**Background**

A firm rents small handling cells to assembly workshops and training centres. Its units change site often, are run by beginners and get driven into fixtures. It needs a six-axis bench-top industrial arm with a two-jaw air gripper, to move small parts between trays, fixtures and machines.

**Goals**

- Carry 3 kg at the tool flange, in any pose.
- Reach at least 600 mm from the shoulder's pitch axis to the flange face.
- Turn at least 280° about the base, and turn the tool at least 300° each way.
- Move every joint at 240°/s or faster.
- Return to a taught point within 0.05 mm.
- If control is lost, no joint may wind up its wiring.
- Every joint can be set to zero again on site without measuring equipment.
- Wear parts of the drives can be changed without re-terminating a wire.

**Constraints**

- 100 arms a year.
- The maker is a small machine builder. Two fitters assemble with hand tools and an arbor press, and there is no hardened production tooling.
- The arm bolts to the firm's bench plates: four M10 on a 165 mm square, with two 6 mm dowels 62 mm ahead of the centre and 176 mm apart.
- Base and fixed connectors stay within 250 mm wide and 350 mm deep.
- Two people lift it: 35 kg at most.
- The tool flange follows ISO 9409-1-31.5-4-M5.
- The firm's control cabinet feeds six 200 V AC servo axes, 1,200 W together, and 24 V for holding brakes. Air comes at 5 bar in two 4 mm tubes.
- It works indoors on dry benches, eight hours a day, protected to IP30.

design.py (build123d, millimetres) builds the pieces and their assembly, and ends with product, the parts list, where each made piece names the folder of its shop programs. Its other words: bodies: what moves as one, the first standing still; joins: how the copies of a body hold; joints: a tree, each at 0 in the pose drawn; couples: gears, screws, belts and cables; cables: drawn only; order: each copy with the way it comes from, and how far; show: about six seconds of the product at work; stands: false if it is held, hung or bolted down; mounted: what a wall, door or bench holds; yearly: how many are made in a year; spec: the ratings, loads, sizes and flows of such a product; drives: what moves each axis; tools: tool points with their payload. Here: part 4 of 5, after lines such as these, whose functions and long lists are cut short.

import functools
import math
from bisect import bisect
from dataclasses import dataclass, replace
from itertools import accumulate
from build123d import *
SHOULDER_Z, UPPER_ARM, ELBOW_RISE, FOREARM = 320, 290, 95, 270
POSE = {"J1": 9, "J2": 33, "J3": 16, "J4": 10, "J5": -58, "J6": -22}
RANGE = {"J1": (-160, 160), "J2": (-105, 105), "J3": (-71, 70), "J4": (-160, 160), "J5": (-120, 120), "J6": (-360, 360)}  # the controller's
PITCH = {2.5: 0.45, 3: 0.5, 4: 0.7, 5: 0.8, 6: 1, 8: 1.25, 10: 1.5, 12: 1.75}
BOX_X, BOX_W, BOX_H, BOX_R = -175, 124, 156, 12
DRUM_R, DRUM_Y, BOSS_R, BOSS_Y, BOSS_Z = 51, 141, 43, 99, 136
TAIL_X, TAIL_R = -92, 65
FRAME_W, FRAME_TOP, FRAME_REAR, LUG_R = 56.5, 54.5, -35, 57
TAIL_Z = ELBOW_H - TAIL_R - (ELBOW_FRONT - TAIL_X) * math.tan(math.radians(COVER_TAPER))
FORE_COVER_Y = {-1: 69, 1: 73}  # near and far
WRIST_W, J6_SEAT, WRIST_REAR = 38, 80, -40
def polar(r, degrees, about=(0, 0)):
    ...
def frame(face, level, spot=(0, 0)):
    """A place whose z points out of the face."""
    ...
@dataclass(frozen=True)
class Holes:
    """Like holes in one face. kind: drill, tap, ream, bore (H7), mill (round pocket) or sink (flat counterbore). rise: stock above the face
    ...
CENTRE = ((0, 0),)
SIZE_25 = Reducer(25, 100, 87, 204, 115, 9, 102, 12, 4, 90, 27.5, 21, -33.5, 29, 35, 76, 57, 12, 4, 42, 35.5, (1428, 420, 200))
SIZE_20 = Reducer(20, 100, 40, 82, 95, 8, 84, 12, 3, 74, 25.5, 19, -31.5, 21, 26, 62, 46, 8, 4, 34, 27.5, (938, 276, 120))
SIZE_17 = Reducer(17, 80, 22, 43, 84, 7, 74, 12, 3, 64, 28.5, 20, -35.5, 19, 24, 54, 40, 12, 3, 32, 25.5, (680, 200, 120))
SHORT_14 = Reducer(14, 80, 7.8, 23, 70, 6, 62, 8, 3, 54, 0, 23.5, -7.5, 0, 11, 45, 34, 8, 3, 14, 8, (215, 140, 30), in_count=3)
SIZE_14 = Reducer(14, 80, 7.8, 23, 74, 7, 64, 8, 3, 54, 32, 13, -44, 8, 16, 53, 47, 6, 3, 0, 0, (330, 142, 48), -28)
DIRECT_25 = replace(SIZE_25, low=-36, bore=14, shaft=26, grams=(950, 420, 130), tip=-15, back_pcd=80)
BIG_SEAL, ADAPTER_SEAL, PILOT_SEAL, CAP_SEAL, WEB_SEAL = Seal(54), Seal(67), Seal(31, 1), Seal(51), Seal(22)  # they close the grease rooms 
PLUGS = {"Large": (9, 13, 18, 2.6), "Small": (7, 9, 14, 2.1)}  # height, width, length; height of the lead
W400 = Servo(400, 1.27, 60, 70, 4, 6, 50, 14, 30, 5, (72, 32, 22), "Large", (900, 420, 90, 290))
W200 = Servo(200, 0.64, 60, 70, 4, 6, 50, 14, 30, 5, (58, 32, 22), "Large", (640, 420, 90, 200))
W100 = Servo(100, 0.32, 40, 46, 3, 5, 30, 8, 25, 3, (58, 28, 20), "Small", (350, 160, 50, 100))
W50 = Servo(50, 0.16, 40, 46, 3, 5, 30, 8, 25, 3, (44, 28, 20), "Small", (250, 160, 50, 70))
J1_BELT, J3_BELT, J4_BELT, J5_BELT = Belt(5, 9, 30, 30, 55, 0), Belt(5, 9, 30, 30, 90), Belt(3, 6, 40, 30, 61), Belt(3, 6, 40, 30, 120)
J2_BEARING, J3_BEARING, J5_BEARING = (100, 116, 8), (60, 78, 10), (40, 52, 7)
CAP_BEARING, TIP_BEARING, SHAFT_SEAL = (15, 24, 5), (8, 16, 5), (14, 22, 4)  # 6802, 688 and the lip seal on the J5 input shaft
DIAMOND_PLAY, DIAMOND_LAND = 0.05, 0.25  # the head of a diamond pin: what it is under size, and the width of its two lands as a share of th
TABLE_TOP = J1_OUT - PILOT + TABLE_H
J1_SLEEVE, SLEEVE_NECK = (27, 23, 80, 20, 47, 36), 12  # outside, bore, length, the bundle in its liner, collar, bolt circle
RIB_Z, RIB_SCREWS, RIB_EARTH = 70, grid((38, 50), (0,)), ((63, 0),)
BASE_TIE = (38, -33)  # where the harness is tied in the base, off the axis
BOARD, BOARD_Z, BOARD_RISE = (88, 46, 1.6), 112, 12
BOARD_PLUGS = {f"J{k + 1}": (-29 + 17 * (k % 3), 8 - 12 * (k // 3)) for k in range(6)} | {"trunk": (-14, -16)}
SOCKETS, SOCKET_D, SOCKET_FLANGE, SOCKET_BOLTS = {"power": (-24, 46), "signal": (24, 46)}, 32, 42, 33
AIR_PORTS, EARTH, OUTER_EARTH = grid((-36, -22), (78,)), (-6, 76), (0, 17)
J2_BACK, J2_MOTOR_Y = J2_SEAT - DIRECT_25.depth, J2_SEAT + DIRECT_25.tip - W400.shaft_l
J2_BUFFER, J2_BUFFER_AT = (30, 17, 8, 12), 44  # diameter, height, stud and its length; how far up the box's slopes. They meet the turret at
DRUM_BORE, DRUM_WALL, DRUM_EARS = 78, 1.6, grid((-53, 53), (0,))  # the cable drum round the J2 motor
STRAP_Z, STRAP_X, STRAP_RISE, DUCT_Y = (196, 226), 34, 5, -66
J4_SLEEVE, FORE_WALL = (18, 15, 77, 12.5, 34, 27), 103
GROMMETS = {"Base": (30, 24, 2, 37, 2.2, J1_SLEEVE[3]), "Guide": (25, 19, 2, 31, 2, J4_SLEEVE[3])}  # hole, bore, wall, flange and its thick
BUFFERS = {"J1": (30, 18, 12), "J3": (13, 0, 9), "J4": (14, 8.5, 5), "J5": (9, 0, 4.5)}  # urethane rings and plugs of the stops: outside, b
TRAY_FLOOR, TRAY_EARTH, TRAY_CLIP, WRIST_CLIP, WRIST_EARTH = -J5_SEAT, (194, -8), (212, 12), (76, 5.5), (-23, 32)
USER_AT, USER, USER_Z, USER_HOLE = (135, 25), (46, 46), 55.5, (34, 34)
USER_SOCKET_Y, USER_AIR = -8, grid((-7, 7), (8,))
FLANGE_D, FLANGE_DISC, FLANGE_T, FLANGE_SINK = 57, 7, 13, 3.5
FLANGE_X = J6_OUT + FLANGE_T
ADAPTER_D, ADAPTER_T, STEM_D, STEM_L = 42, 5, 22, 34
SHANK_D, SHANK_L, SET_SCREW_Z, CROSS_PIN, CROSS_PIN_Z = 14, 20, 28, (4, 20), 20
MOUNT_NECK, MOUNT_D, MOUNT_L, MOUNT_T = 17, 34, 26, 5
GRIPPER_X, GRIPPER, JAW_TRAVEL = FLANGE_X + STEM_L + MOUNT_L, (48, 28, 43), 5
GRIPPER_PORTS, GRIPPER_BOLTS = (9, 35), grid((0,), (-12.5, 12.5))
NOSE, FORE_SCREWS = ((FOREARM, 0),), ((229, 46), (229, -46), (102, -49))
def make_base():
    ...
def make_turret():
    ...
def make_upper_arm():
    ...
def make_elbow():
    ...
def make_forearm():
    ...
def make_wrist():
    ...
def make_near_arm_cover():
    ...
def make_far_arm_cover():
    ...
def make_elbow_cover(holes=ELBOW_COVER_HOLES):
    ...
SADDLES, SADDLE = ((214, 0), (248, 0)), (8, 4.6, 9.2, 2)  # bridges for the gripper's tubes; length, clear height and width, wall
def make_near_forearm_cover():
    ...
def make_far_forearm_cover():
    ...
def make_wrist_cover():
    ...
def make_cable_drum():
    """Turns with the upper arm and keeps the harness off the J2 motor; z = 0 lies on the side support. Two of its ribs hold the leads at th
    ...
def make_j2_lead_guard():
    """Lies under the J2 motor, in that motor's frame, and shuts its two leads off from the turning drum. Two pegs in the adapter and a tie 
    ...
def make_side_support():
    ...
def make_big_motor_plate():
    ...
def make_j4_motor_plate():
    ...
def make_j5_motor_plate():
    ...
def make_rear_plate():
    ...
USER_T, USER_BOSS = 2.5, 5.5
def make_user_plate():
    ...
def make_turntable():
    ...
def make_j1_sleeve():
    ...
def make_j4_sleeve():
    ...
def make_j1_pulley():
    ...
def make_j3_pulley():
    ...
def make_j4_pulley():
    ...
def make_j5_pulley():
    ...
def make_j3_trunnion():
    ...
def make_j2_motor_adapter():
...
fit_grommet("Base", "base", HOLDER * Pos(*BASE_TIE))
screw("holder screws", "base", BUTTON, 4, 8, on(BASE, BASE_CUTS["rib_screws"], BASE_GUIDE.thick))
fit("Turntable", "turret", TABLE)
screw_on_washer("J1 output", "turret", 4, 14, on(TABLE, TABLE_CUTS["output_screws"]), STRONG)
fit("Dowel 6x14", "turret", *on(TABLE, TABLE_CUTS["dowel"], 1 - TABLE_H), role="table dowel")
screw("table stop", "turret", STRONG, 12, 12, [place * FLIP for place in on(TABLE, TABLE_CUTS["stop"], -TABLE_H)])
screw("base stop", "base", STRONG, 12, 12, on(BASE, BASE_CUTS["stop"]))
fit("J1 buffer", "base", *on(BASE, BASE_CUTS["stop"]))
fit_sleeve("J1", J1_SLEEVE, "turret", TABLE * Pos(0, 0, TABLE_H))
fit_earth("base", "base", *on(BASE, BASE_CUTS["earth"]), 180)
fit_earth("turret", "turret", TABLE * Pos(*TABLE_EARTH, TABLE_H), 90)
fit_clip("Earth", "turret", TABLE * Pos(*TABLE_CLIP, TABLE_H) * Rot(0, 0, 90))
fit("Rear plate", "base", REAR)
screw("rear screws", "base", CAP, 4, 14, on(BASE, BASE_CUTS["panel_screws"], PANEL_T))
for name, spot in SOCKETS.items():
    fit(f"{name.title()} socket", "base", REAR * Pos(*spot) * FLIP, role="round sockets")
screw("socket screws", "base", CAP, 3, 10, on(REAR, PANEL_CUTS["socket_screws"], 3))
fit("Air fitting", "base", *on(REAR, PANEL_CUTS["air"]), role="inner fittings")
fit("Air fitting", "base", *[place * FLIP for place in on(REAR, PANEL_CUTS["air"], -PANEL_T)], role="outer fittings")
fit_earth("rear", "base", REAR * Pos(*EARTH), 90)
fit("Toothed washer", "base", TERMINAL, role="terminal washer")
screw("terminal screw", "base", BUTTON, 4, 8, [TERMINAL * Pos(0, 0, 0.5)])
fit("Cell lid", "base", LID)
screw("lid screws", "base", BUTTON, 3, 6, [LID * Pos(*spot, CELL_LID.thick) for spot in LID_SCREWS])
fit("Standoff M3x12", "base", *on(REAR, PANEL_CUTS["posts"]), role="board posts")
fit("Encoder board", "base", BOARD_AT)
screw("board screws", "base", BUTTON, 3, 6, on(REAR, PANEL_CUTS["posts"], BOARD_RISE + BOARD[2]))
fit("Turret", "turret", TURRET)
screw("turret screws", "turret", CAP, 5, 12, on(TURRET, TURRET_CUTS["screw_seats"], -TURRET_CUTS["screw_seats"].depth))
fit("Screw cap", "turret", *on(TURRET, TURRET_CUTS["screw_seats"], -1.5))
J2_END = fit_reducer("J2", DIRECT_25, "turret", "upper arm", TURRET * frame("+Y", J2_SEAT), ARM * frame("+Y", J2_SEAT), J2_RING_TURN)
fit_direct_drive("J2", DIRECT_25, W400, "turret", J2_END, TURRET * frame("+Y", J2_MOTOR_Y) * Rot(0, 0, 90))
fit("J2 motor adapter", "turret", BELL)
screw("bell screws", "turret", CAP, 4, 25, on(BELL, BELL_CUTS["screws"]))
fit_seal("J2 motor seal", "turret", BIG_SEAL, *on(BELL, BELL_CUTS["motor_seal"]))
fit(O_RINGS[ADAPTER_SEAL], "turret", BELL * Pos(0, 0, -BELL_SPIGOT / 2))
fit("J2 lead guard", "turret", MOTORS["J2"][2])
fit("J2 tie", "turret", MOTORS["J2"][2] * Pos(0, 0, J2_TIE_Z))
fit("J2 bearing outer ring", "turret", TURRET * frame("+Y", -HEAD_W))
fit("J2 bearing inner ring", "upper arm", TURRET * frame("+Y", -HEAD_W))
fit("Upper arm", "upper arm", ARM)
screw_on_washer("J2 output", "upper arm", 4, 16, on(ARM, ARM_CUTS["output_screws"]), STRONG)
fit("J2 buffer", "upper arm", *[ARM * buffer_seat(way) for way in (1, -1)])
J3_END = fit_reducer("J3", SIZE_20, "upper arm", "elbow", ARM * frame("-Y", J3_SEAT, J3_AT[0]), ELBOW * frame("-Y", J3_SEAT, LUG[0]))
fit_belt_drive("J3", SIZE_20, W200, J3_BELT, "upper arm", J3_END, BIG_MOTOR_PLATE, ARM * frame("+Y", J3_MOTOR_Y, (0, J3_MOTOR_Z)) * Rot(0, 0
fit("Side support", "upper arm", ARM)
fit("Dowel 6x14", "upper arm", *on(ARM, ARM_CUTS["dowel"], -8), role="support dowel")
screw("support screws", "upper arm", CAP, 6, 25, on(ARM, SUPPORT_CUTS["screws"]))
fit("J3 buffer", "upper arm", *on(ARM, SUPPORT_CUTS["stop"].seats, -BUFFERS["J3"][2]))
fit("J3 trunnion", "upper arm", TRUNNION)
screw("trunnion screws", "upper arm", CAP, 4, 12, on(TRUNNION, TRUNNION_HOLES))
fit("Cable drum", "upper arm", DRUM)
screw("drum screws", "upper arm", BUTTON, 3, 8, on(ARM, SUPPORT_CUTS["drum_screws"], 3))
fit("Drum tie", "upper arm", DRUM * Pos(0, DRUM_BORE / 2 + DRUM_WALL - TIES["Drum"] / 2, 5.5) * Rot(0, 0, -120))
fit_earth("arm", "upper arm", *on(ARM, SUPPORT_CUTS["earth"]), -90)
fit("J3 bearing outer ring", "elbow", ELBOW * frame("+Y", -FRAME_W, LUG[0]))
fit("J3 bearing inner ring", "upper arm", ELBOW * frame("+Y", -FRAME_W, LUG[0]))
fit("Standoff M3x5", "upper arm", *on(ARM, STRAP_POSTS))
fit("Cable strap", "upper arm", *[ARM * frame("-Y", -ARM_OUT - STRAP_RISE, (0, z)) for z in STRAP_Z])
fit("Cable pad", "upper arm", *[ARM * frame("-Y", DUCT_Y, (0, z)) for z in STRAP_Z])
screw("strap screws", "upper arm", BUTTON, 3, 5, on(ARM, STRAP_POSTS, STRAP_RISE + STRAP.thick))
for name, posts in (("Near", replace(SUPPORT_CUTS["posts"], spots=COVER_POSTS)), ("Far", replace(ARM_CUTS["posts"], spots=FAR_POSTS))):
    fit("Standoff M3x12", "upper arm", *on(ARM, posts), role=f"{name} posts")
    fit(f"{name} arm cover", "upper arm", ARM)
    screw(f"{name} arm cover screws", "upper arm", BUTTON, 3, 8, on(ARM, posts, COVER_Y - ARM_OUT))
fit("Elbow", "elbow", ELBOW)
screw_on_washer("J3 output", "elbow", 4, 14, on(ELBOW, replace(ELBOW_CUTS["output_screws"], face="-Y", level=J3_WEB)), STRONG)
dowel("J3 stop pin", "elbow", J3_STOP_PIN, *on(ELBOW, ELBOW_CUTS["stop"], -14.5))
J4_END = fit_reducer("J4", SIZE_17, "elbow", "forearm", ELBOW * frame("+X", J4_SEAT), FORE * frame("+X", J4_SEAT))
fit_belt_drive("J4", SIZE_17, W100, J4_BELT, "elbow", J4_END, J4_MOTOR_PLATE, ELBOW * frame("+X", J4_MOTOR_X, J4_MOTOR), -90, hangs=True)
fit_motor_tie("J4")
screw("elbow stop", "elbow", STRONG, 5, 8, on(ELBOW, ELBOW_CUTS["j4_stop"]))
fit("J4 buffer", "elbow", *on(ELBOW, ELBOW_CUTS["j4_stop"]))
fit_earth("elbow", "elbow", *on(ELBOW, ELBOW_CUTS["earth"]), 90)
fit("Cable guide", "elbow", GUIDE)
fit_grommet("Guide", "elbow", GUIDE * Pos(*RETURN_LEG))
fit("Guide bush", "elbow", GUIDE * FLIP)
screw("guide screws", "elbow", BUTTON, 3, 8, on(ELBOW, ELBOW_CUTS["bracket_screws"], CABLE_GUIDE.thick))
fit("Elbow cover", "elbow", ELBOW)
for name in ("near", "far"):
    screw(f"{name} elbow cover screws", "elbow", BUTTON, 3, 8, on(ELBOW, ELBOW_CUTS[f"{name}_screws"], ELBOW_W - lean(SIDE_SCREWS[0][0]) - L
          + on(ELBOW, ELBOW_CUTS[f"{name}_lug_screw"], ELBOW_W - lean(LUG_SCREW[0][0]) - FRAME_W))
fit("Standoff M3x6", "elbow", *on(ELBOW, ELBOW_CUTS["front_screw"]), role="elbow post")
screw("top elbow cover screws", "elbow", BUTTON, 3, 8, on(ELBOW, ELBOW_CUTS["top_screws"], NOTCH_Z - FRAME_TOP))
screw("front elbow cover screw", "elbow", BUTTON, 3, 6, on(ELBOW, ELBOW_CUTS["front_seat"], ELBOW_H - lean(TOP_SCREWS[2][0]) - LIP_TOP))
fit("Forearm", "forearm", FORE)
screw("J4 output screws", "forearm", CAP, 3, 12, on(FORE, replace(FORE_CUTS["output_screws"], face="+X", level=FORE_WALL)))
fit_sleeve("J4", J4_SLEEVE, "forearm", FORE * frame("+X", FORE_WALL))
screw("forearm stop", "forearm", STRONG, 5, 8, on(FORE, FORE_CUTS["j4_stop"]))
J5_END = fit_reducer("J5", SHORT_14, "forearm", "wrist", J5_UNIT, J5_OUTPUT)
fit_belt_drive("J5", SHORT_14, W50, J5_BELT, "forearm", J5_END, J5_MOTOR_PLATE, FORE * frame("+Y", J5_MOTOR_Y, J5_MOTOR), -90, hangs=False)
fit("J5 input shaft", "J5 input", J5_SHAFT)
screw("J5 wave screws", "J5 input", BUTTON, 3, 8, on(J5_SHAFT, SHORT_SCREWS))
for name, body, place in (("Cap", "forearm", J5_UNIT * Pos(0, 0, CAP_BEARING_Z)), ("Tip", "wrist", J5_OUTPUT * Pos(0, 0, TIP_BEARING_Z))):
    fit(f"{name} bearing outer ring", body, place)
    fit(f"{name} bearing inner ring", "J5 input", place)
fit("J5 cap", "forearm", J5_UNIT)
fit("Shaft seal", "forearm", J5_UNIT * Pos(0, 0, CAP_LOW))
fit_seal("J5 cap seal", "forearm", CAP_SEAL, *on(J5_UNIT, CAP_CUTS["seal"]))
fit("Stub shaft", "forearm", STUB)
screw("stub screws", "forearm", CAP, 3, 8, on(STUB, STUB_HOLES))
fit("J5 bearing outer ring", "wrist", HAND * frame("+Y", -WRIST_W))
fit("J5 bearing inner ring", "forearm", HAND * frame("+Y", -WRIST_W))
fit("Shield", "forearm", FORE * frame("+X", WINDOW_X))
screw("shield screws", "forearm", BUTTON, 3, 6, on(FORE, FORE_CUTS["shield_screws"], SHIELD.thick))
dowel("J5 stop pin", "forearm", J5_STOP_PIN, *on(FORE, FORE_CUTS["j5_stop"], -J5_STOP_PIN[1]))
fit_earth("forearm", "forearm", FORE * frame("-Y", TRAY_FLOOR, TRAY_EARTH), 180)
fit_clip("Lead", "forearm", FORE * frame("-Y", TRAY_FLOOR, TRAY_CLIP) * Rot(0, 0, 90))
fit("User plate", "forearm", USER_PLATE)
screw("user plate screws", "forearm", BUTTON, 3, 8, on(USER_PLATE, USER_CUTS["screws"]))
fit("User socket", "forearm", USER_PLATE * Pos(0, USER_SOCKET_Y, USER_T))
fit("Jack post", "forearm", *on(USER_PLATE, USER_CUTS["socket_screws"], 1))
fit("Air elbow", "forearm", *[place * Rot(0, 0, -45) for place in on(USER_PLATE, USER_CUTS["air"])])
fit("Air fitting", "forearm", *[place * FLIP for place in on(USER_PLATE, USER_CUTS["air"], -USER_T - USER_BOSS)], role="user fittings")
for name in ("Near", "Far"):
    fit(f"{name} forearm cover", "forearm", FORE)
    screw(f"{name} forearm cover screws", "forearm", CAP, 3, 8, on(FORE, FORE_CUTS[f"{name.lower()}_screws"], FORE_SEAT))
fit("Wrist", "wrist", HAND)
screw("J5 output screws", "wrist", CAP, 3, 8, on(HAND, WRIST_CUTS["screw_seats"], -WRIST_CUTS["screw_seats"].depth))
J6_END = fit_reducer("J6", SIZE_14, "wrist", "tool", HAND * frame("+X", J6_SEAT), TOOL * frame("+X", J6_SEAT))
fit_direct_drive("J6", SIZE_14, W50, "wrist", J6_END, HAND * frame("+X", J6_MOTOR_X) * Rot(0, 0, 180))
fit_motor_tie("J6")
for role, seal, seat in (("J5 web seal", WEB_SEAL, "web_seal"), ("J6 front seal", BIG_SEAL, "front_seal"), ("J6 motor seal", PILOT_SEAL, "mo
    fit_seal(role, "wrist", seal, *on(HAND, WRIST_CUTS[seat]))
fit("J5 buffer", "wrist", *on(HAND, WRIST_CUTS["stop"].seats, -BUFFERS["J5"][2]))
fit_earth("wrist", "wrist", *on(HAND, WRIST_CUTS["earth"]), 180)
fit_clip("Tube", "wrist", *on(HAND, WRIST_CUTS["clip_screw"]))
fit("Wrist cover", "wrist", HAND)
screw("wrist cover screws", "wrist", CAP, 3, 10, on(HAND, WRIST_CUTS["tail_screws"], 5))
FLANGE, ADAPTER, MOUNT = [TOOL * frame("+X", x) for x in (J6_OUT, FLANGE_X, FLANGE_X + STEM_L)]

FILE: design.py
GRIP = TOOL * Pos(GRIPPER_X, 0, 0)
fit("Tool flange", "tool", FLANGE)
screw("J6 output screws", "tool", CAP, 3, 8, on(FLANGE, FLANGE_CUTS["seats"], -FLANGE_SINK))
fit("Dowel 5x10", "tool", *on(ADAPTER, ADAPTER_CUTS["pin"], -10), role="adapter pin")
fit("Gripper adapter", "tool", ADAPTER)
screw("adapter screws", "tool", CAP, 5, 12, on(ADAPTER, ADAPTER_CUTS["screws"]))
screw("mount set screw", "tool", SET, 5, 5, on(ADAPTER, ADAPTER_CUTS["set_screw"]))  # takes up the play; the cross pin carries the torque
fit("Spring pin", "tool", *on(ADAPTER, ADAPTER_CUTS["cross_pin"], -(STEM_D + CROSS_PIN[1]) / 2))
STEM_TIE_X, STEM_TUBES = FLANGE_X + STEM_L - 6, 45
fit("Stem tie", "tool", TOOL * frame("+X", STEM_TIE_X, polar((TIES["Stem"] - STEM_D) / 2, STEM_TUBES)) * Rot(0, 0, STEM_TUBES))
fit("Gripper mount", "tool", MOUNT)
screw("gripper screws", "tool", CAP, 4, 12, [place * FLIP for place in on(MOUNT, MOUNT_CUTS["screws"], -MOUNT_T)])
fit("Gripper body", "tool", GRIP)
fit("Gripper jaw", "upper jaw", GRIP, role="upper jaw")
fit("Gripper jaw", "lower jaw", GRIP * FLIP, role="lower jaw")
fit("Speed valve", "tool", *on(GRIP, GRIPPER_HOLES[1]))


# ---------------------------------------------------------------- the harness

LINKS = {"base": BASE, "turret": TURRET, "upper arm": ARM, "elbow": ELBOW, "forearm": FORE, "wrist": HAND, "tool": TOOL}
BEND, RIBBON = 3.2, 4.2  # bend radius in diameters; pitch of the leads where they lie side by side
LEADS = {  # diameter; place in the J1 sleeve; side, row and layer in the ribbon along the upper arm; place in the J4 sleeve
    "J1 power": (5,), "J1 encoder": (3,),
    "J2 power": (5, polar(7.3, 250)), "J2 encoder": (3, polar(7, 295)),
    "J3 power": (5, polar(7.3, 180), (-1, 2, 0)), "J3 encoder": (3, polar(7, 340), (1, 2, 0)),
    "J4 power": (4, polar(2.9, 225), (-1, 2, 1)), "J4 encoder": (3, polar(7, 8), (1, 2, 1)),
    "J5 power": (4, polar(2.9, 135), (-1, 0, 0), polar(4.1, 218)), "J5 encoder": (3, polar(7, 36), (1, 0, 0), polar(4.1, 269)),
    "J6 power": (4, polar(2.9, 315), (-1, 0, 1), polar(4.1, 116)), "J6 encoder": (3, polar(7, 64), (1, 0, 1), polar(4.1, 167)),
    "air 1": (4, polar(7, 140), (-1, 1, 0), polar(4.1, 58)), "air 2": (4, polar(7, 102), (-1, 1, 1), polar(4.1, 0)),
    "user": (4, polar(2.9, 45), (1, 1, 0), (0, 0)), "earth": (2.4, polar(7, 215), (1, 1, 1), polar(4.1, 310)),
}
SOCKET_X, FITTING_X, PLUG_X = BOX_X + SOCKET_BACK, BOX_X + FITTING_L - 6, BOX_X + BOARD_RISE + BOARD[2]
PAST_MOTOR, BOW_Z, DRUM_TURN, STRAP_Y, TRAY_Y, TRAY_R = (-45, 30), -74.5, -94.3, -76.7, -56, 36
# J1 and J4 twist the harness by 160 degrees each way. Each has a free loop between its two ties, so that it takes about 360 degrees a metre
BASE_LOOP, BASE_LOOP_Z, BASE_LOOP_R = (48, 58), (25, 133), 32  # where the loop comes down, its lowest and highest level, its bends
TAIL_LOOP_R, TAIL_BEND, TAIL_NECK = 52, 20, (-60, -79)  # about the middle of the elbow's tail; the bends into it, and where they lie along x


def xyz(vector):
    return [round(value, 4) for value in vector]


def via(body, *points, then=None):
    """Corners of a cable on a link; with then, the cable leaves the corner on the next link."""
    return [(body, then or body, (LINKS[body] * Pos(*p)).position) for p in points]


def bundled(body, lane, start, *bends):
    """The corners of one lead in a round bundle, the last first. The bundle leaves start, where the lead lies off its middle by lane;
    each bend is (x, y, z, radius), and the last only shows the way on."""
    points, lane, corners = [Vector(p[:3]) for p in (start, *bends)], Vector(lane), []
    ways = [(b - a).normalized() for a, b in zip(points, points[1:])]
    for middle, (*_, radius), a, b in zip(points[1:], bends, ways, ways[1:]):
        mitre, inward = (a + b).normalized(), (b - a * a.dot(b)).normalized()
        corners.append((*via(body, middle + lane - a * lane.dot(mitre) / a.dot(mitre))[0], radius and radius - lane.dot(inward)))
        lane -= mitre * 2 * lane.dot(mitre)
    return corners[::-1]


def laid(d, finish, corners):
    """A cable along its corners, each rounded to its own radius or to the least one."""
    ways = [(b[2] - a[2]).normalized() for a, b in zip(corners, corners[1:])]
    through = [(corners[0][0], corners[0][2], ways[0])]
    for (before, after, corner, *radius), a, b in zip(corners[1:], ways, ways[1:]):
        reach = max(max([BEND * d, *radius]) * math.tan(math.radians(a.get_angle(b) / 2)), 1.5)
        through += [(before, corner - a * reach, a), (after, corner + b * reach, b)]
    through.append((corners[-1][1], corners[-1][2], ways[-1]))
    return {"d": d, "finish": finish, "through": [[body, xyz(p), xyz(way)] for body, p, way in through if body]}


def source(name):
    """Where a cable starts on the rear plate: the power socket, a plug of the encoder board, a fitting or the signal socket."""
    first, _, kind = name.partition(" ")
    if kind == "power":
        return (SOCKET_X, *polar(8, 60 * int(first[1]), SOCKETS["power"]))
    if kind == "encoder":
        return PLUG_X, BOARD_PLUGS[first][0], BOARD_Z + BOARD_PLUGS[first][1]
    return (FITTING_X, *AIR_PORTS[int(kind) - 1]) if kind else (SOCKET_X, *polar(7, 180, SOCKETS["signal"]))


def plug(name, end=1):
    """Where a lead leaves its motor's plug, toward the shaft (1) or the tail (-1), in the frame of the link that carries it."""
    joint, kind = name.split()
    motor, body, face = MOTORS[joint]
    _, _, long, lead = PLUGS[motor.plug]
    return tuple((LINKS[body].inverse() * face * motor.socket(kind) * Pos(0, end * long / 2, lead)).position)


def straight_out(role, *points, copy=0):
    """Corners on a fitted piece, in its own frame."""
    row = [row for row in FITTED if row.role == role][copy]
    return [(row.body, row.body, (row.place * Pos(*p)).position) for p in points]


def lug(name, way, straight=26):
    """The earth wire out of (1) or into (-1) a lug's barrel."""
    return straight_out(f"{name} earth lug", (way, -15, 2.2), (way, -straight, 2.2))[::way]


def across_j1(name):
    """Past the J1 motor and up through the tied grommet; then a free loop over the rib, down, and up the axis to the tie on the sleeve's neck."""
    (x, y), (past, level), (low, high), r = LEADS[name][1], PAST_MOTOR, BASE_LOOP_Z, BASE_LOOP_R
    way = bundled("base", (x, y, 0), (0, 0, high), (0, 0, low, r), (*BASE_LOOP, low, r), (*BASE_LOOP, high, r), (*BASE_TIE, high, r), (*BASE_TIE, level, 25),
                  (-30, past, level, r), (-102, past, level, 0), (-120, past + 5, level + 5, 0))
    return way + via("turret", (x, y, TABLE_TOP - SHOULDER_Z + 4))


def across_j2(name, start):
    """A free bow in the turret's bell, which draws up as J2 swings either way; then along the drum, under its tie, and round it to the ridge."""
    d, _, (side, row, layer) = LEADS[name][:3]
    z, r, y = BOW_Z - 3.6 * layer, (DRUM_BORE + d) / 2 + DRUM_WALL + 0.1, DRUM_TURN - 4.1 * row
    wide, far, place = side * (29.5 + RIBBON * row), 33 + 3 * row, 5.6 * (5.5 - row - 3 * layer)
    on_drum = lambda r, angle, y: (side * r * math.sin(math.radians(angle)), y, -r * math.cos(math.radians(angle)))
    way = via("turret", (*start, z), (start[0] - 5.5 * side, far, z), (wide, far, z), (wide - 3 * side, 2, z), (side * (6 + 0.3 * place) - 10, -20, -58))
    way += via("upper arm", on_drum(r + 0.5, place, -40), on_drum(r, place, -58))
    step = (140 + 7 * row * layer - place) / 4
    way += via("upper arm", *[on_drum((r + RIBBON * layer * (k > 0)) / math.cos(math.radians(step / 2)), place + k * step, y) for k in range(5)])
    return way + via("upper arm", (side * RIBBON * (row + 0.5), y, 54 - row * layer))


def across_j3(name):
    """Under the two straps, and through the trunnion into the elbow."""
    side, row, layer = LEADS[name][2]
    x, y = side * RIBBON * (row + 0.5), STRAP_Y + RIBBON * layer
    way = via("upper arm", (x, y - 7.3, BOSS_Z - 15), (x, y, STRAP_Z[0] - 15), (x, y, STRAP_Z[1] + 7), (x, y - 4.4, STRAP_Z[1] + 17), (x, y - 4.4, UPPER_ARM + 2 - RIBBON * layer))
    return way + via("elbow", (x, -22 - RIBBON * layer, 2 - RIBBON * layer - ELBOW_RISE))


def across_j4(name):
    """Back through the tied grommet; then a free loop round the elbow's tail, and through bush and sleeve to the tie on the sleeve's neck."""
    lane, (y, z), (near, far), r = LEADS[name][3], RETURN_LEG, TAIL_NECK, TAIL_LOOP_R
    way = bundled("elbow", (0, *lane), (0, 0, 0), (near, 0, 0, TAIL_BEND), (far, y + 10, TAIL_Z + r, TAIL_BEND), (TAIL_X - r, y, TAIL_Z + r, r - 1), (TAIL_X - r, y, TAIL_Z - r, r - 1),
                  (far, y, TAIL_Z - r, TAIL_BEND), (near, y, z, TAIL_BEND), (0, y, z, TAIL_BEND), (0, y, -ELBOW_RISE, 0))
    return way + via("elbow", (FRAME_REAR, *lane)) + via("forearm", (FORE_WALL + 6, *lane))


def across_j5(k, lane):
    """From the clip, a free turn round the nose takes up J5; then through the stub shaft to the lane (y, z) beside the J6 motor."""
    du, dv = polar(1.7, 120 * k)
    y, z = TRAY_FLOOR - CLIP_T - CLIPS["Lead"] / 2 + du, TRAY_CLIP[1] + CLIP_REACH + dv
    free = TRAY_Y - 3.3 * k
    way = via("forearm", (TRAY_CLIP[0] - 4, y, z), (TRAY_CLIP[0] + 12, y, z))
    way += via("forearm", *[(u, free, v) for u, v in [polar(TRAY_R, a, NOSE[0]) for a in range(90, -136, -45)]], (FOREARM - TRAY_R, free, 0), (FOREARM, free, 0))
    return way + via("wrist", (0, *lane))


def route(name):
    """The corners of one lead or tube, from the rear plate out to where it ends."""
    _, y, z = start = source(name)
    way = via("base", start, (BOX_X + 36, y, z))
    if name.startswith("J1"):
        x, y, z = end = plug(name)
        high = 68 if name.endswith("power") else 85
        return way + via("base", (-105, y, high), (x, y, high), end)
    lane = LEADS[name][1]
    way += across_j1(name)
    if name.startswith("J2"):
        x, y, z = end = plug(name)
        return way + via("turret", (*lane, -82), (x, J2_MOTOR_Y - 3, z), end)
    way += across_j2(name, lane)
    if name.startswith("J3"):
        x, y, z = end = plug(name, -1)
        return way + via("upper arm", (x, -82, z), end)
    way += across_j3(name)
    if name.startswith("J4"):
        x, y, z = end = plug(name)
        return way + via("elbow", (0, -22 - RIBBON, -48), (-8, y, -24), (-8, y, z), end)
    way += across_j4(name)
    lane = LEADS[name][3]
    if name.startswith("J5"):
        x, y, z = end = plug(name)
        return way + via("forearm", (x, *lane), end)
    way += via("forearm", (FORE_WALL + SLEEVE_NECK + 12, *lane))
    if name.startswith("J6"):
        x, y, z = end = plug(name)
        return way + via("forearm", (156, -53, 22)) + across_j5(name.endswith("encoder"), (y, z)) + via("wrist", end)
    if name == "user":
        x, y = USER_AT[0], USER_AT[1] + USER_SOCKET_Y
        return way + via("forearm", (x, y, 15), (x, y, USER_Z - USER_BOSS - 1))
    x, y = (a + b for a, b in zip(USER_AT, USER_AIR[int(name[-1]) - 1]))
    return way + via("forearm", (x, y, 20), (x, y, USER_Z - USER_BOSS - FITTING_L + 6))


def earth_wires():
    """From the power socket's earth pin to a lug on every link. Across J1 and J4 the wire shares the bundle's free loop; in the elbow it passes the tied grommet before and after its lug."""
    (x, y), lane = LEADS["earth"][1], LEADS["earth"][3]
    base_loop, tail_loop = across_j1("earth"), across_j4("earth")
    up, back = ((LINKS[corner[0]].inverse() * Pos(corner[2])).position for corner in (base_loop[2], tail_loop[0]))
    beside = back.Y + 1.5, back.Z - 1.3
    return [
        via("base", (SOCKET_X, *SOCKETS["power"]), (-148, *SOCKETS["power"]), (-148, 20, EARTH[1])) + lug("rear", -1),
        lug("rear", 1) + via("base", (-141, 20, EARTH[1]), (-102, -52, 50), (RIB_EARTH[0][0], -52, 50)) + lug("base", -1),
        lug("base", 1) + via("base", (68, -46, 40), (up.X, up.Y, 40)) + base_loop[3:] + via("turret", (x, y, -82), (-33, -1, -82)) + lug("turret", -1, 33),
        lug("turret", 1, 33) + across_j2("earth", (-33, 1)) + lug("arm", -1),
        lug("arm", 1) + across_j3("earth") + via("elbow", (back.X, *beside), (-55, *beside), (-55, -23, 22)) + lug("elbow", -1),
        lug("elbow", 1) + via("elbow", (-21, -23, 26), (-21, back.Y, back.Z)) + tail_loop[1:] + via("forearm", (FORE_WALL + SLEEVE_NECK + 7, *lane), (140, -20, 18), (160, -52, 18)) + lug("forearm", -1),
        lug("forearm", 1) + across_j5(2, (-26.5, 2)) + lug("wrist", -1),
    ]


def gripper_tube(k):
    """From an elbow on the user plate along the far side. One free bow takes up J5; a second, 200 long between clip and stem, winds on the adapter through J6's full turn each way"""
    high, reach = ELBOW_FITTING
    y, lane = FORE_COVER_Y[1] + SADDLE[1] / 2, RIBBON * (k - 0.5)
    way = straight_out("Air elbow", (0, reach - 6, high), (0, reach + 10 - 5 * k, high), copy=k)
    way += via("forearm", (180 + lane, y, 52), (192 + lane, y, lane), (FOREARM, y, lane)) + via("wrist", (0, y + 33, lane))
    x, y, z = WRIST_CLIP[0] + CLIP_REACH + 0.95 * lane, WRIST_W + CLIP_T + CLIPS["Tube"] / 2, WRIST_CLIP[1]
    way += via("wrist", (x - 14, y + 42, z - 34), (x, y, z - 22), (x, y, z + 20), (x + 27, y + 40, z + 20), (x + 27, y + 40, z - 54))
    stem, port, high = polar(STEM_D / 2 + 2, STEM_TUBES + 18 * (0.5 - k)), GRIPPER_X + GRIPPER_PORTS[k], GRIPPER[2] / 2 + high
    return way + via("tool", (STEM_TIE_X - 16, *stem), (STEM_TIE_X + 10, *stem), (GRIPPER_X - 14, 30 + 4.6 * k, high), (port, 30 + 4.6 * k, high), (port, reach - 6, high))


def harness():
    finishes = {"power": "orange rubber", "encoder": "grey rubber", "user": "black rubber"}
    cables = [laid(d, finishes.get(name.split()[-1], "#ecebe6 plastic"), route(name)) for name, (d, *_) in LEADS.items() if name != "earth"]
    signal, trunk = polar(5, 0, SOCKETS["signal"]), (BOARD_PLUGS["trunk"][0], BOARD_Z + BOARD_PLUGS["trunk"][1])
    cables.append(laid(6, "grey rubber", via("base", (SOCKET_X, *signal), (-130, *signal), (-130, *trunk), (PLUG_X, *trunk))))
    return cables + [laid(LEADS["earth"][0], "green rubber", way) for way in earth_wires()] + [laid(4, "#ecebe6 plastic", gripper_tube(k)) for k in range(2)]


if __name__ == "__main__":
    assembly = Compound(children=[
        at("Base")[0] * make_base(),  # Base-1
        at("Bottom plate")[0] * make_bottom_plate(),  # Bottom plate-1
        at("J1 pulley")[0] * make_j1_pulley(),  # J1 pulley-1
        *[place * make_big_motor_plate() for place in at("Big motor plate")],  # Big motor plate
        at("Base cable guide")[0] * make_base_cable_guide(),  # Base cable guide-1
        at("Turntable")[0] * make_turntable(),  # Turntable-1
        at("J1 sleeve")[0] * make_j1_sleeve(),  # J1 sleeve-1
        at("Rear plate")[0] * make_rear_plate(),  # Rear plate-1
        at("Cell lid")[0] * make_cell_lid(),  # Cell lid-1
        at("Encoder board")[0] * make_encoder_board(),  # Encoder board-1
        at("Turret")[0] * make_turret(),  # Turret-1
        at("J2 motor adapter")[0] * make_j2_motor_adapter(),  # J2 motor adapter-1
        at("Upper arm")[0] * make_upper_arm(),  # Upper arm-1
        at("J3 pulley")[0] * make_j3_pulley(),  # J3 pulley-1
        at("Side support")[0] * make_side_support(),  # Side support-1
        at("J3 trunnion")[0] * make_j3_trunnion(),  # J3 trunnion-1
        at("Cable drum")[0] * make_cable_drum(),  # Cable drum-1
        at("J2 lead guard")[0] * make_j2_lead_guard(),  # J2 lead guard-1
        *[place * make_cable_strap() for place in at("Cable strap")],  # Cable strap
        at("Near arm cover")[0] * make_near_arm_cover(),  # Near arm cover-1
        at("Far arm cover")[0] * make_far_arm_cover(),  # Far arm cover-1
        at("Elbow")[0] * make_elbow(),  # Elbow-1
        at("J4 pulley")[0] * make_j4_pulley(),  # J4 pulley-1
        at("J4 motor plate")[0] * make_j4_motor_plate(),  # J4 motor plate-1
        at("Cable guide")[0] * make_cable_guide(),  # Cable guide-1
        at("Elbow cover")[0] * make_elbow_cover(),  # Elbow cover-1
        at("Forearm")[0] * make_forearm(),  # Forearm-1
        at("J4 sleeve")[0] * make_j4_sleeve(),  # J4 sleeve-1
        at("J5 pulley")[0] * make_j5_pulley(),  # J5 pulley-1
        at("J5 input shaft")[0] * make_j5_input_shaft(),  # J5 input shaft-1
        at("J5 cap")[0] * make_j5_cap(),  # J5 cap-1
        at("J5 motor plate")[0] * make_j5_motor_plate(),  # J5 motor plate-1
        at("Stub shaft")[0] * make_stub_shaft(),  # Stub shaft-1
        at("Shield")[0] * make_shield(),  # Shield-1
        at("User plate")[0] * make_user_plate(),  # User plate-1
        at("Near forearm cover")[0] * make_near_forearm_cover(),  # Near forearm cover-1
        at("Far forearm cover")[0] * make_far_forearm_cover(),  # Far forearm cover-1
        at("Wrist")[0] * make_wrist(),  # Wrist-1
        at("Wrist cover")[0] * make_wrist_cover(),  # Wrist cover-1
        at("Tool flange")[0] * make_tool_flange(),  # Tool flange-1
        at("Gripper adapter")[0] * make_gripper_adapter(),  # Gripper adapter-1
        at("Gripper mount")[0] * make_gripper_mount(),  # Gripper mount-1
        at("Size 25 reducer housing")[0] * make_reducer_housing(SIZE_25),  # Size 25 reducer housing-1
        at("Size 25 reducer output")[0] * make_reducer_output(SIZE_25),  # Size 25 reducer output-1
        at("Size 25 reducer input")[0] * make_reducer_input(SIZE_25),  # Size 25 reducer input-1
        at("J1 belt")[0] * make_belt(J1_BELT),  # J1 belt-1
        *[place * make_servo_stator(W400) for place in at("400 W motor stator")],  # 400 W motor stator
        *[place * make_servo_brake(W400) for place in at("400 W motor brake")],  # 400 W motor brake
        *[place * make_servo_encoder(W400) for place in at("400 W motor encoder")],  # 400 W motor encoder
        *[place * make_servo_rotor(W400) for place in at("400 W motor rotor")],  # 400 W motor rotor
        *[place * make_motor_pulley(J1_BELT, W400) for place in at("Motor pulley 5M")],  # Motor pulley 5M
        at("Base grommet")[0] * make_grommet("Base"),  # Base grommet-1
        at("Base tie")[0] * make_cable_tie("Base"),  # Base tie-1
        at("Power socket")[0] * make_round_socket("power"),  # Power socket-1
        at("Signal socket")[0] * make_round_socket("signal"),  # Signal socket-1
        *[place * make_air_fitting() for place in at("Air fitting")],  # Air fitting
        *[place * make_earth_lug() for place in at("Earth lug")],  # Earth lug
        *[place * make_toothed_washer() for place in at("Toothed washer")],  # Toothed washer
        *[place * make_screw_cap() for place in at("Screw cap")],  # Screw cap
        at("Direct size 25 reducer housing")[0] * make_reducer_housing(DIRECT_25),  # Direct size 25 reducer housing-1
        at("Direct size 25 reducer output")[0] * make_reducer_output(DIRECT_25),  # Direct size 25 reducer output-1
        at("Direct size 25 reducer input")[0] * make_wave_generator(DIRECT_25, W400),  # Direct size 25 reducer input-1
        *[place * make_o_ring(BIG_SEAL) for place in at("O-ring")],  # O-ring

        at("Adapter O-ring")[0] * make_o_ring(ADAPTER_SEAL),  # Adapter O-ring-1
        at("Pilot O-ring")[0] * make_o_ring(PILOT_SEAL),  # Pilot O-ring-1
        at("Cap O-ring")[0] * make_o_ring(CAP_SEAL),  # Cap O-ring-1
        at("Web O-ring")[0] * make_o_ring(WEB_SEAL),  # Web O-ring-1
        at("J2 bearing outer ring")[0] * make_bearing_ring(J2_BEARING, True),  # J2 bearing outer ring-1
        at("J2 bearing inner ring")[0] * make_bearing_ring(J2_BEARING, False),  # J2 bearing inner ring-1
        at("Size 20 reducer housing")[0] * make_reducer_housing(SIZE_20),  # Size 20 reducer housing-1
        at("Size 20 reducer output")[0] * make_reducer_output(SIZE_20),  # Size 20 reducer output-1
        at("Size 20 reducer input")[0] * make_reducer_input(SIZE_20),  # Size 20 reducer input-1
        at("J3 belt")[0] * make_belt(J3_BELT),  # J3 belt-1
        at("200 W motor stator")[0] * make_servo_stator(W200),  # 200 W motor stator-1
        at("200 W motor brake")[0] * make_servo_brake(W200),  # 200 W motor brake-1
        at("200 W motor encoder")[0] * make_servo_encoder(W200),  # 200 W motor encoder-1
        at("200 W motor rotor")[0] * make_servo_rotor(W200),  # 200 W motor rotor-1
        at("J3 bearing outer ring")[0] * make_bearing_ring(J3_BEARING, True),  # J3 bearing outer ring-1
        at("J3 bearing inner ring")[0] * make_bearing_ring(J3_BEARING, False),  # J3 bearing inner ring-1
        *[place * make_cable_pad() for place in at("Cable pad")],  # Cable pad
        at("Size 17 reducer housing")[0] * make_reducer_housing(SIZE_17),  # Size 17 reducer housing-1
        at("Size 17 reducer output")[0] * make_reducer_output(SIZE_17),  # Size 17 reducer output-1
        at("Size 17 reducer input")[0] * make_reducer_input(SIZE_17),  # Size 17 reducer input-1
        at("J4 belt")[0] * make_belt(J4_BELT),  # J4 belt-1
        at("100 W motor stator")[0] * make_servo_stator(W100),  # 100 W motor stator-1
        at("100 W motor brake")[0] * make_servo_brake(W100),  # 100 W motor brake-1
        at("100 W motor encoder")[0] * make_servo_encoder(W100),  # 100 W motor encoder-1
        at("100 W motor rotor")[0] * make_servo_rotor(W100),  # 100 W motor rotor-1
        *[place * make_servo_stator(W50) for place in at("50 W motor stator")],  # 50 W motor stator
        *[place * make_servo_brake(W50) for place in at("50 W motor brake")],  # 50 W motor brake
        *[place * make_servo_encoder(W50) for place in at("50 W motor encoder")],  # 50 W motor encoder
        *[place * make_servo_rotor(W50) for place in at("50 W motor rotor")],  # 50 W motor rotor
        *[place * make_motor_pulley(J4_BELT, W50) for place in at("Motor pulley 3M")],  # Motor pulley 3M
        at("Guide grommet")[0] * make_grommet("Guide"),  # Guide grommet-1
        at("Guide tie")[0] * make_cable_tie("Guide"),  # Guide tie-1
        at("Guide bush")[0] * make_guide_bush(),  # Guide bush-1
        at("Short size 14 reducer housing")[0] * make_short_housing(),  # Short size 14 reducer housing-1
        at("Short size 14 reducer output")[0] * make_short_output(),  # Short size 14 reducer output-1
        at("Short size 14 reducer input")[0] * make_short_generator(),  # Short size 14 reducer input-1
        at("Cap bearing outer ring")[0] * make_bearing_ring(CAP_BEARING, True),  # Cap bearing outer ring-1
        at("Cap bearing inner ring")[0] * make_bearing_ring(CAP_BEARING, False),  # Cap bearing inner ring-1
        at("Tip bearing outer ring")[0] * make_bearing_ring(TIP_BEARING, True),  # Tip bearing outer ring-1
        at("Tip bearing inner ring")[0] * make_bearing_ring(TIP_BEARING, False),  # Tip bearing inner ring-1
        at("Shaft seal")[0] * make_shaft_seal(),  # Shaft seal-1
        at("J5 belt")[0] * make_belt(J5_BELT),  # J5 belt-1
        at("J5 bearing outer ring")[0] * make_bearing_ring(J5_BEARING, True),  # J5 bearing outer ring-1
        at("J5 bearing inner ring")[0] * make_bearing_ring(J5_BEARING, False),  # J5 bearing inner ring-1
        at("User socket")[0] * make_user_socket(),  # User socket-1
        *[place * make_jack_post() for place in at("Jack post")],  # Jack post
        *[place * make_air_elbow() for place in at("Air elbow")],  # Air elbow
        at("Size 14 reducer housing")[0] * make_reducer_housing(SIZE_14),  # Size 14 reducer housing-1
        at("Size 14 reducer output")[0] * make_reducer_output(SIZE_14),  # Size 14 reducer output-1
        at("Size 14 reducer input")[0] * make_wave_generator(SIZE_14, W50),  # Size 14 reducer input-1
        at("Gripper body")[0] * make_gripper_body(),  # Gripper body-1
        *[place * make_gripper_jaw() for place in at("Gripper jaw")],  # Gripper jaw
        *[place * make_speed_valve() for place in at("Speed valve")],  # Speed valve
        *[place * make_motor_plug("Large", "power") for place in at("Large power plug")],  # Large power plug
        *[place * make_motor_plug("Large", "encoder") for place in at("Large encoder plug")],  # Large encoder plug
        *[place * make_motor_plug("Small", "power") for place in at("Small power plug")],  # Small power plug
        *[place * make_motor_plug("Small", "encoder") for place in at("Small encoder plug")],  # Small encoder plug
        at("J1 liner")[0] * make_liner(J1_SLEEVE),  # J1 liner-1
        at("J4 liner")[0] * make_liner(J4_SLEEVE),  # J4 liner-1
        at("J1 tie")[0] * make_cable_tie("J1"),  # J1 tie-1
        at("J2 tie")[0] * make_cable_tie("J2"),  # J2 tie-1
        at("Drum tie")[0] * make_cable_tie("Drum"),  # Drum tie-1
        at("J4 tie")[0] * make_cable_tie("J4"),  # J4 tie-1
        at("Stem tie")[0] * make_cable_tie("Stem"),  # Stem tie-1
        *[place * make_cable_tie("Motor") for place in at("Motor tie")],  # Motor tie
        at("Lead clip")[0] * make_p_clip("Lead"),  # Lead clip-1
        at("Earth clip")[0] * make_p_clip("Earth"),  # Earth clip-1
        at("Tube clip")[0] * make_p_clip("Tube"),  # Tube clip-1
        at("J1 buffer")[0] * make_buffer("J1"),  # J1 buffer-1
        *[place * make_j2_buffer() for place in at("J2 buffer")],  # J2 buffer
        *[place * make_buffer("J3") for place in at("J3 buffer")],  # J3 buffer
        at("J4 buffer")[0] * make_buffer("J4"),  # J4 buffer-1
        *[place * make_buffer("J5") for place in at("J5 buffer")],  # J5 buffer
        *[place * make_screw("ISO7380", 3, 5) for place in at("Button screw M3x5")],  # Button screw M3x5
        *[place * make_screw("ISO7380", 3, 6) for place in at("Button screw M3x6")],  # Button screw M3x6
        *[place * make_screw("ISO7380", 3, 8) for place in at("Button screw M3x8")],  # Button screw M3x8
        *[place * make_screw("ISO7380", 4, 6) for place in at("Button screw M4x6")],  # Button screw M4x6
        *[place * make_screw("ISO7380", 4, 8) for place in at("Button screw M4x8")],  # Button screw M4x8
        *[place * make_screw("ISO4762", 3, 8) for place in at("Cap screw M3x8")],  # Cap screw M3x8
        *[place * make_screw("ISO4762", 3, 10) for place in at("Cap screw M3x10")],  # Cap screw M3x10
        *[place * make_screw("ISO4762", 3, 12) for place in at("Cap screw M3x12")],  # Cap screw M3x12
        *[place * make_screw("ISO4762", 3, 16) for place in at("Cap screw M3x16")],  # Cap screw M3x16
        *[place * make_screw("ISO4762", 4, 12) for place in at("Cap screw M4x12")],  # Cap screw M4x12
        *[place * make_screw("ISO4762", 4, 14) for place in at("Cap screw M4x14")],  # Cap screw M4x14
        *[place * make_screw("ISO4762", 4, 16) for place in at("Cap screw M4x16")],  # Cap screw M4x16
        *[place * make_screw("ISO4762", 4, 20) for place in at("Cap screw M4x20")],  # Cap screw M4x20
        *[place * make_screw("ISO4762", 4, 25) for place in at("Cap screw M4x25")],  # Cap screw M4x25
        *[place * make_screw("ISO4762", 5, 12) for place in at("Cap screw M5x12")],  # Cap screw M5x12
        *[place * make_screw("ISO4762", 5, 16) for place in at("Cap screw M5x16")],  # Cap screw M5x16
        *[place * make_screw("ISO4762", 6, 25) for place in at("Cap screw M6x25")],  # Cap screw M6x25
        *[place * make_screw("ISO4762", 4, 14) for place in at("High-tensile screw M4x14")],  # High-tensile screw M4x14
        *[place * make_screw("ISO4762", 4, 16) for place in at("High-tensile screw M4x16")],  # High-tensile screw M4x16
        *[place * make_screw("ISO4762", 5, 8) for place in at("High-tensile screw M5x8")],  # High-tensile screw M5x8
        *[place * make_screw("ISO4762", 12, 12) for place in at("High-tensile screw M12x12")],  # High-tensile screw M12x12
        at("Dowel 5x10")[0] * make_dowel(5, 10),  # Dowel 5x10-1
        *[place * make_dowel(6, 14) for place in at("Dowel 6x14")],  # Dowel 6x14
        *[place * make_diamond_pin(3, 10) for place in at("Diamond pin 3x10")],  # Diamond pin 3x10
        *[place * make_diamond_pin(5, 12) for place in at("Diamond pin 5x12")],  # Diamond pin 5x12
        at("Hardened dowel 6x14")[0] * make_dowel(6, 14),  # Hardened dowel 6x14-1
        at("Hardened dowel 10x24")[0] * make_dowel(10, 24),  # Hardened dowel 10x24-1
        at("Spring pin")[0] * make_spring_pin(),  # Spring pin-1
        *[place * make_screw("ISO4026", 4, 6) for place in at("Set screw M4x6")],  # Set screw M4x6
        at("Set screw M5x5")[0] * make_screw("ISO4026", 5, 5),  # Set screw M5x5-1
        *[place * make_screw("ISO4026", 5, 6) for place in at("Set screw M5x6")],  # Set screw M5x6
        *[place * make_standoff(5) for place in at("Standoff M3x5")],  # Standoff M3x5
        at("Standoff M3x6")[0] * make_standoff(6),  # Standoff M3x6-1
        *[place * make_standoff(12) for place in at("Standoff M3x12")],  # Standoff M3x12
        *[place * make_washer(4) for place in at("Washer M4")],  # Washer M4
        *[place * make_washer(5) for place in at("Washer M5")],  # Washer M5
    ])


# ---------------------------------------------------------------- product

NAMED = [(f"{row.piece}-{sum(other.piece == row.piece for other in FITTED[:k + 1])}", row) for k, row in enumerate(FITTED)]


def copies(*roles):
    return [name for role in roles for name, row in NAMED if row.role == role]


def one(role):
    return copies(role)[0]


def heading(link, *way):
    return (link * Pos(*way)).position - link.position


def put(roles, link, *way):
    """A step: the pieces of these roles come from way, given in the link's frame."""
    roles = [roles] if isinstance(roles, str) else roles
    names = [name for role in roles for name in (copies(role) or [role])]
    return {"put": names, "from": xyz(heading(link, *way).normalized()), "travel": Vector(way).length}


def drive(*roles, travel=40):
    """A step for each role: its pieces come in along their own axis."""
    return [put(role, next(row.place for row in FITTED if row.role == role), 0, 0, travel) for role in roles]


def group(name, first, *steps):
    return {"group": name, "steps": [{"put": copies(*first)}, *steps]}


def reducer(joint):
    return [f"{joint} {part}" for part in ("housing", "output", "input")]


def motor(joint):
    return [f"{joint} {part}" for part in ("stator", "brake", "encoder", "rotor")]


def rings(joint):
    return [f"{joint} bearing outer ring", f"{joint} bearing inner ring"]


def motor_unit(joint):
    face = MOTORS[joint][2]
    return group(f"{joint} motor unit", motor(joint), put(f"{joint} plate", face, 0, 0, 40), *drive(f"{joint} motor screws", travel=130), put(f"{joint} motor pulley", face, 0, 0, 35), *drive(f"{joint} set screw"))


def belt_on(joint):
    # The endless belt is looped over the slackened motor's pulley and slid onto the open side of the other: "threaded"
    return {"put": copies(f"{joint} belt"), "in_place": "threaded"}


def tie_on(name):
    return {"put": copies(f"{name} tie"), "in_place": "tied"}


def plugs_on(joint):
    """They come from behind the motor, and are pushed on from its side."""
    face = MOTORS[joint][2]
    return {"put": copies(f"{joint} plugs"), "path": [xyz(heading(face, 3.5, 0, 0)), xyz(heading(face, 0, 0, -70))]}


def earth(name, travel=40):
    return drive(f"{name} earth washer", f"{name} earth lug", f"{name} earth screw", travel=travel)


def threads(*holes, male=False):
    return [{"male": male, "d": h.d, "pitch": PITCH[h.d], "from": xyz(place.position), "to": xyz((place * Pos(0, 0, -h.depth)).position)} for h in holes for place in h.places()]


def stud(d, length):
    return threads(Holes("+Z", 0, CENTRE, d, length), male=True)


def mouth(fitting):
    return xyz((dict(NAMED)[fitting].place * Pos(0, 0, FITTING_L - 3)).position)


def made(material, finish, *names):
    return {name: {"folder": name.lower().replace(" ", "_"), "material": material, "finish": finish} for name in names}


def bought(name, material, finish, **more):
    return {"bought": name, "material": material, "finish": finish, **more}


def kind_of(unit):
    return "short open unit without input bearings" if unit is SHORT_14 else "unit for direct motor mounting, Oldham hub" if unit.tip else "sealed hollow unit"


WHITE, BLUE, STEEL = "#ecebe6 paint", "#1747a8 paint", "steel C45"
PIECES = (
    made("aluminium A356", BLUE, "Base")
    | made("aluminium A356", WHITE, "Turret", "Upper arm", "Elbow", "Forearm", "Wrist")
    | made("aluminium 6061-T6", WHITE, "Side support", "Shield")
    | made("aluminium 6061-T6", "black anodised aluminium", "Gripper mount")
    | made("aluminium 6061-T6", "aluminium", "Turntable", "J1 pulley", "J3 pulley", "J4 pulley", "J5 pulley", "J2 motor adapter", "J3 trunnion", "J5 cap", "Big motor plate", "J4 motor plate", "J5 motor plate")
    | made("aluminium 6061-T6", "aluminium", "Rear plate", "Cell lid", "User plate", "Gripper adapter", "Bottom plate", "Cable strap", "Cable guide", "Base cable guide")
    | made(STEEL, "blackened steel", "Stub shaft")
    | made("alloy steel 42CrMo4", "steel", "J5 input shaft")
    | made(STEEL, "nickel", "Tool flange")
    | made("acetal (POM)", "white plastic", "J1 sleeve", "J4 sleeve")
    | made("ABS", WHITE, "Near arm cover", "Far arm cover", "Elbow cover")
    | made("PA12", WHITE, "Near forearm cover", "Far forearm cover", "Wrist cover")
    | made("PA12", "white plastic", "Cable drum", "J2 lead guard")
    | made("FR4", "green", "Encoder board")
    | {name: {"bought": size, "finish": "blackened steel" if name.startswith(STRONG) else "zinc steel"} for name, size in SCREWS.items()}
    | {f"Dowel {size}": {"bought": f"ISO2338 {size}"} for size in ("5x10", "6x14")}
    | {f"Hardened dowel {d}x{n}": bought(f"hardened dowel pin {d} m6 x {n}, steel, ISO 8734", "hardened steel, 60 HRC", "steel") for d, n in sorted(DOWELS)}
    | {f"Diamond pin {d}x{n}": bought(f"diamond locating pin, straight, shank {d} m6, head {d - DIAMOND_PLAY:g}, {n} long, hardened", "hardened steel, 60 HRC", "steel") for d, n in sorted({unit.dowel for unit in REDUCERS})}
    | {f"Washer M{d}": {"bought": f"ISO7089 M{d}"} for d in WASHERS}
    | {f"Standoff M3x{n}": bought(f"hexagon standoff M3 x {n}, male and female", "brass C360", "brass", threads=stud(3, 6) + threads(Holes("+Z", n, CENTRE, 3, min(n - 0.8, 7)))) for n in (5, 6, 12)}
    | {f"{name} {part}": bought(f"strain wave reducer, {kind_of(unit)}, size {unit.size}, {unit.ratio} to 1, {unit.rated} N m, bore {unit.bore or unit.shaft}, spigot output",
                                "alloy steel 42CrMo4", "steel", grams=grams, threads=threads(*holes))
       for unit, name in REDUCERS.items() for part, grams, holes in zip(("housing", "output", "input"), unit.grams, (unit.back_threads, [unit.outputs], [] if unit.tip or unit is SHORT_14 else [unit.inputs]))}
    | {f"{m.watts} W motor {part}": bought(f"AC servo motor 200 V {m.watts} W {m.torque} N m, 6000 rpm at most, with shaft seal, 24 V brake and 17 bit absolute encoder", material, finish, grams=grams, threads=threads(*[m.end_thread] * (part == "rotor")))
       for m in (W400, W200, W100, W50) for part, grams, material, finish in zip(("stator", "brake", "encoder", "rotor"), m.grams, (STEEL, STEEL, "PBT-GF30", STEEL), ("black paint", "black paint", "black plastic", "steel"))}
    | {f"{size} {kind} plug": bought(f"servo {kind} plug, {size.lower()}, keyed, latching, side entry, 7 poles", "PBT-GF30", "black plastic") for size in PLUGS for kind in ("power", "encoder")}
    | {f"Motor pulley {b.pitch}M": bought(f"timing pulley HTD {b.pitch}M, {b.driver} teeth, bore {m.shaft} with keyway", "aluminium 6061-T6", "aluminium", threads=threads(Holes("+Y", b.form[6] / 2, ((0, b.form[7] / 2),), b.form[8], (b.form[6] - m.shaft) / 2)))
       for b, m in ((J1_BELT, W400), (J4_BELT, W50))}
    | {f"{joint} belt": bought(f"timing belt HTD {b.teeth * b.pitch}-{b.pitch}M-{b.width}", "rubber", "black rubber") for joint, b in (("J1", J1_BELT), ("J3", J3_BELT), ("J4", J4_BELT), ("J5", J5_BELT))}
    | {name: bought("thin section ball bearing {} x {} x {}, sealed, clearance C3".format(*size), "bearing steel 100Cr6", "steel") for joint, size in (("J2", J2_BEARING), ("J3", J3_BEARING), ("J5", J5_BEARING)) for name in rings(joint)}
    | {name: bought("ball bearing {} x {} x {}, open".format(*size), "bearing steel 100Cr6", "steel") for end, size in (("Cap", CAP_BEARING), ("Tip", TIP_BEARING)) for name in rings(end)}
    | {name: {"bought": f"ORING {seal.bore}x{seal.cord}"} for seal, name in O_RINGS.items()}
    | {f"{joint} liner": bought(f"slit rubber tube {size[3]} x {size[1]} x {LINER_L}, EPDM", "rubber", "black rubber") for joint, size in (("J1", J1_SLEEVE), ("J4", J4_SLEEVE))}
    | {f"{name.title()} socket": bought(f"circular panel socket, rear mounting, shell 32, 37 poles, 250 V 10 A, keys at {a} and {b} degrees", "aluminium 6061-T6", "nickel", grams=55) for name, (a, b) in SOCKET_KEYS.items()}
    | {f"{name} grommet": bought(f"snap-in cable sleeve with tie neck, EPDM, for a {hole} mm hole in a {wall} mm wall", "rubber", "black rubber", flexible=True) for name, (hole, _, wall, *_) in GROMMETS.items()}
    | {f"{name} tie": bought(f"cable tie 3.6 x {140 if d < 30 else 300}, nylon, 180 N", "PA6", "black plastic", flexible=True) for name, d in TIES.items()}
    | {f"{name} clip": bought(f"nylon P-clip {d:.0f} mm, M4", "PA6", "white plastic", flexible=True) for name, d in CLIPS.items()}
    | {f"{joint} buffer": bought(f"urethane buffer, 90 Shore A, {d} x {high}" + f", for a head of {bore}" * bool(bore), "TPU", "black rubber") for joint, (d, bore, high) in BUFFERS.items()}
    | {
        "Shaft seal": bought("rotary shaft seal {} x {} x {}, type A, FKM".format(*SHAFT_SEAL), "rubber", "black rubber", grams=2.5),
        "Guide bush": bought("nylon snap bush for a {} mm hole, bore {}, in a {} mm wall".format(*GROMMETS["Guide"]), "PA6", "black plastic", flexible=True),
        "User socket": bought("D-sub 9 panel socket with a pin header behind", "steel DC01", "nickel", grams=8),
        "Air fitting": bought("push-in fitting M5 for 4 mm tube", "brass C360", "nickel", threads=stud(5, 3.5)),
        "Jack post": bought("D-sub jack post, stud M3, thread 4-40", "brass C360", "nickel", threads=stud(3, 7)),
        "Air elbow": bought("push-in elbow M5 for 4 mm tube", "brass C360", "white plastic", threads=stud(5, 3.5)),
        "J2 buffer": bought("urethane buffer, 90 Shore A, {} x {}, on a steel disc with stud M{} x {}".format(*J2_BUFFER), "TPU", "#ecebe6 plastic", grams=30, threads=stud(*J2_BUFFER[2:])),
        "Spring pin": bought("slotted spring pin ISO 8752 {} x {}, heavy duty".format(*CROSS_PIN), "spring steel", "blackened steel"),
        "Speed valve": bought("throttle elbow M5 for 4 mm tube", "brass C360", "black plastic", threads=stud(5, 3.5)),
        "Earth lug": bought("ring terminal M4, 1.5 to 3 mm2", "copper", "tin"),
        "Screw cap": bought("cover cap for an M5 socket head", "LDPE", "#ecebe6 plastic"),
        "Toothed washer": bought("toothed lock washer DIN 6797 A 4.3", "spring steel", "zinc steel"),
        "Cable pad": bought("self-adhesive sponge rubber strip 40 x 10 x 7", "foam", "black rubber"),
        "Gripper body": bought("parallel gripper air cylinder, bore 16, stroke 10, double acting", "aluminium 6061-T6", "aluminium", grams=150, threads=threads(*GRIPPER_HOLES)),
        "Gripper jaw": bought("parallel gripper air cylinder, bore 16, stroke 10, double acting", "stainless steel 420", "blackened steel", grams=15),
    }
)

EFFICIENCY, OVERLOAD = 0.65, 3  # of a reducer with its belt; a motor's peak over its rated torque
AXES = [  # joint, on, moves, frame, its axis, reducer, motor, the belt's ratio, degrees a second
    ("J1", "base", "turret", TURRET, (0, 0, 1), SIZE_25, W400, 1, 270),
    ("J2", "turret", "upper arm", ARM, (0, 1, 0), DIRECT_25, W400, 1, 270),
    ("J3", "upper arm", "elbow", ELBOW * Pos(0, 0, -ELBOW_RISE), (0, 1, 0), SIZE_20, W200, 1, 270),
    ("J4", "elbow", "forearm", FORE, (1, 0, 0), SIZE_17, W100, J4_BELT.driven / J4_BELT.driver, 335),
    ("J5", "forearm", "wrist", HAND, (0, 1, 0), SHORT_14, W50, J5_BELT.driven / J5_BELT.driver, 335),
    ("J6", "wrist", "tool", TOOL, (1, 0, 0), SIZE_14, W50, 1, 450),
]
JOINTS, COUPLES, DRIVES = [], [], []
for name, fixed, moving, link, axis, unit, servo, stage, speed in AXES:
    geared = servo.torque * stage * unit.ratio * EFFICIENCY
    rated, peak = min(unit.rated, math.floor(geared)), min(unit.peak, math.floor(OVERLOAD * geared))
    hinge = {"type": "hinge", "on": fixed, "at": xyz(link.position), "axis": xyz(heading(link, *axis))}
    JOINTS += [hinge | {"name": name, "moves": moving, "range": [end - POSE[name] for end in RANGE[name]]}, hinge | {"name": f"{name} input", "moves": f"{name} input"}]
    COUPLES.append({"follows": f"{name} input", "drive": name, "ratio": -unit.ratio, "between": copies(f"{name} input", f"{name} output"), "unit": True})
    DRIVES.append({"joint": name, "by": copies(f"{name} stator", f"{name} rotor"), "rated": rated, "peak": peak, "speed": speed, "brake": True})
    if copies(f"{name} belt"):
        JOINTS.append(hinge | {"name": f"{name} rotor", "moves": f"{name} rotor", "at": xyz(MOTORS[name][2].position)})
        COUPLES.append({"follows": f"{name} rotor", "drive": f"{name} input", "between": copies(f"{name} motor pulley", f"{name} pulley"), "belt": one(f"{name} belt")})
for jaw, way in (("upper jaw", -1), ("lower jaw", 1)):
    JOINTS.append({"name": jaw, "type": "slide", "on": "tool", "moves": jaw, "at": xyz((GRIP * Pos(GRIPPER[0] - 5, 0, -12 * way)).position), "axis": xyz(heading(GRIP, 0, 0, way)), "range": [0, JAW_TRAVEL]})
    DRIVES.append({"joint": jaw, "by": copies("Gripper body", jaw), "rated": 34, "peak": 45, "speed": 60})

PRESSED = [("table dowel", "Turntable"), ("Screw cap", "Turret"), ("support dowel", "Upper arm"), ("adapter pin", "Gripper adapter"), ("Spring pin", "Gripper adapter"),
           *[(f"{joint} dowel", link) for joint, link in zip(POSE, ("Turntable", "Upper arm", "Elbow", "Forearm", "Wrist", "Tool flange"))], *[(f"{joint} plugs", f"{joint} encoder") for joint in POSE],
           ("J1 buffer", "base stop"), ("J3 stop pin", "Elbow"), ("J3 buffer", "Side support"), ("J4 buffer", "elbow stop"), ("J5 stop pin", "Forearm"), ("J5 buffer", "Wrist"),
           ("J2 bearing outer ring", "Turret"), ("J3 bearing outer ring", "Elbow"), ("J5 bearing outer ring", "Wrist"),
           ("Cap bearing inner ring", "J5 input shaft"), ("Tip bearing inner ring", "J5 input shaft"), ("Shaft seal", "J5 cap"),
           ("Base grommet", "Base cable guide"), ("Guide grommet", "Cable guide"), ("J1 liner", "J1 sleeve"), ("J4 liner", "J4 sleeve")]
TIED = [("Base", "Base grommet"), ("J1", "J1 sleeve"), ("J2", "J2 brake"), ("J2", "J2 lead guard"), ("Drum", "Cable drum"), ("Guide", "Guide grommet"), ("J4 motor", "J4 encoder"), ("J4", "J4 sleeve"), ("J6 motor", "J6 encoder"), ("Stem", "Gripper adapter")]
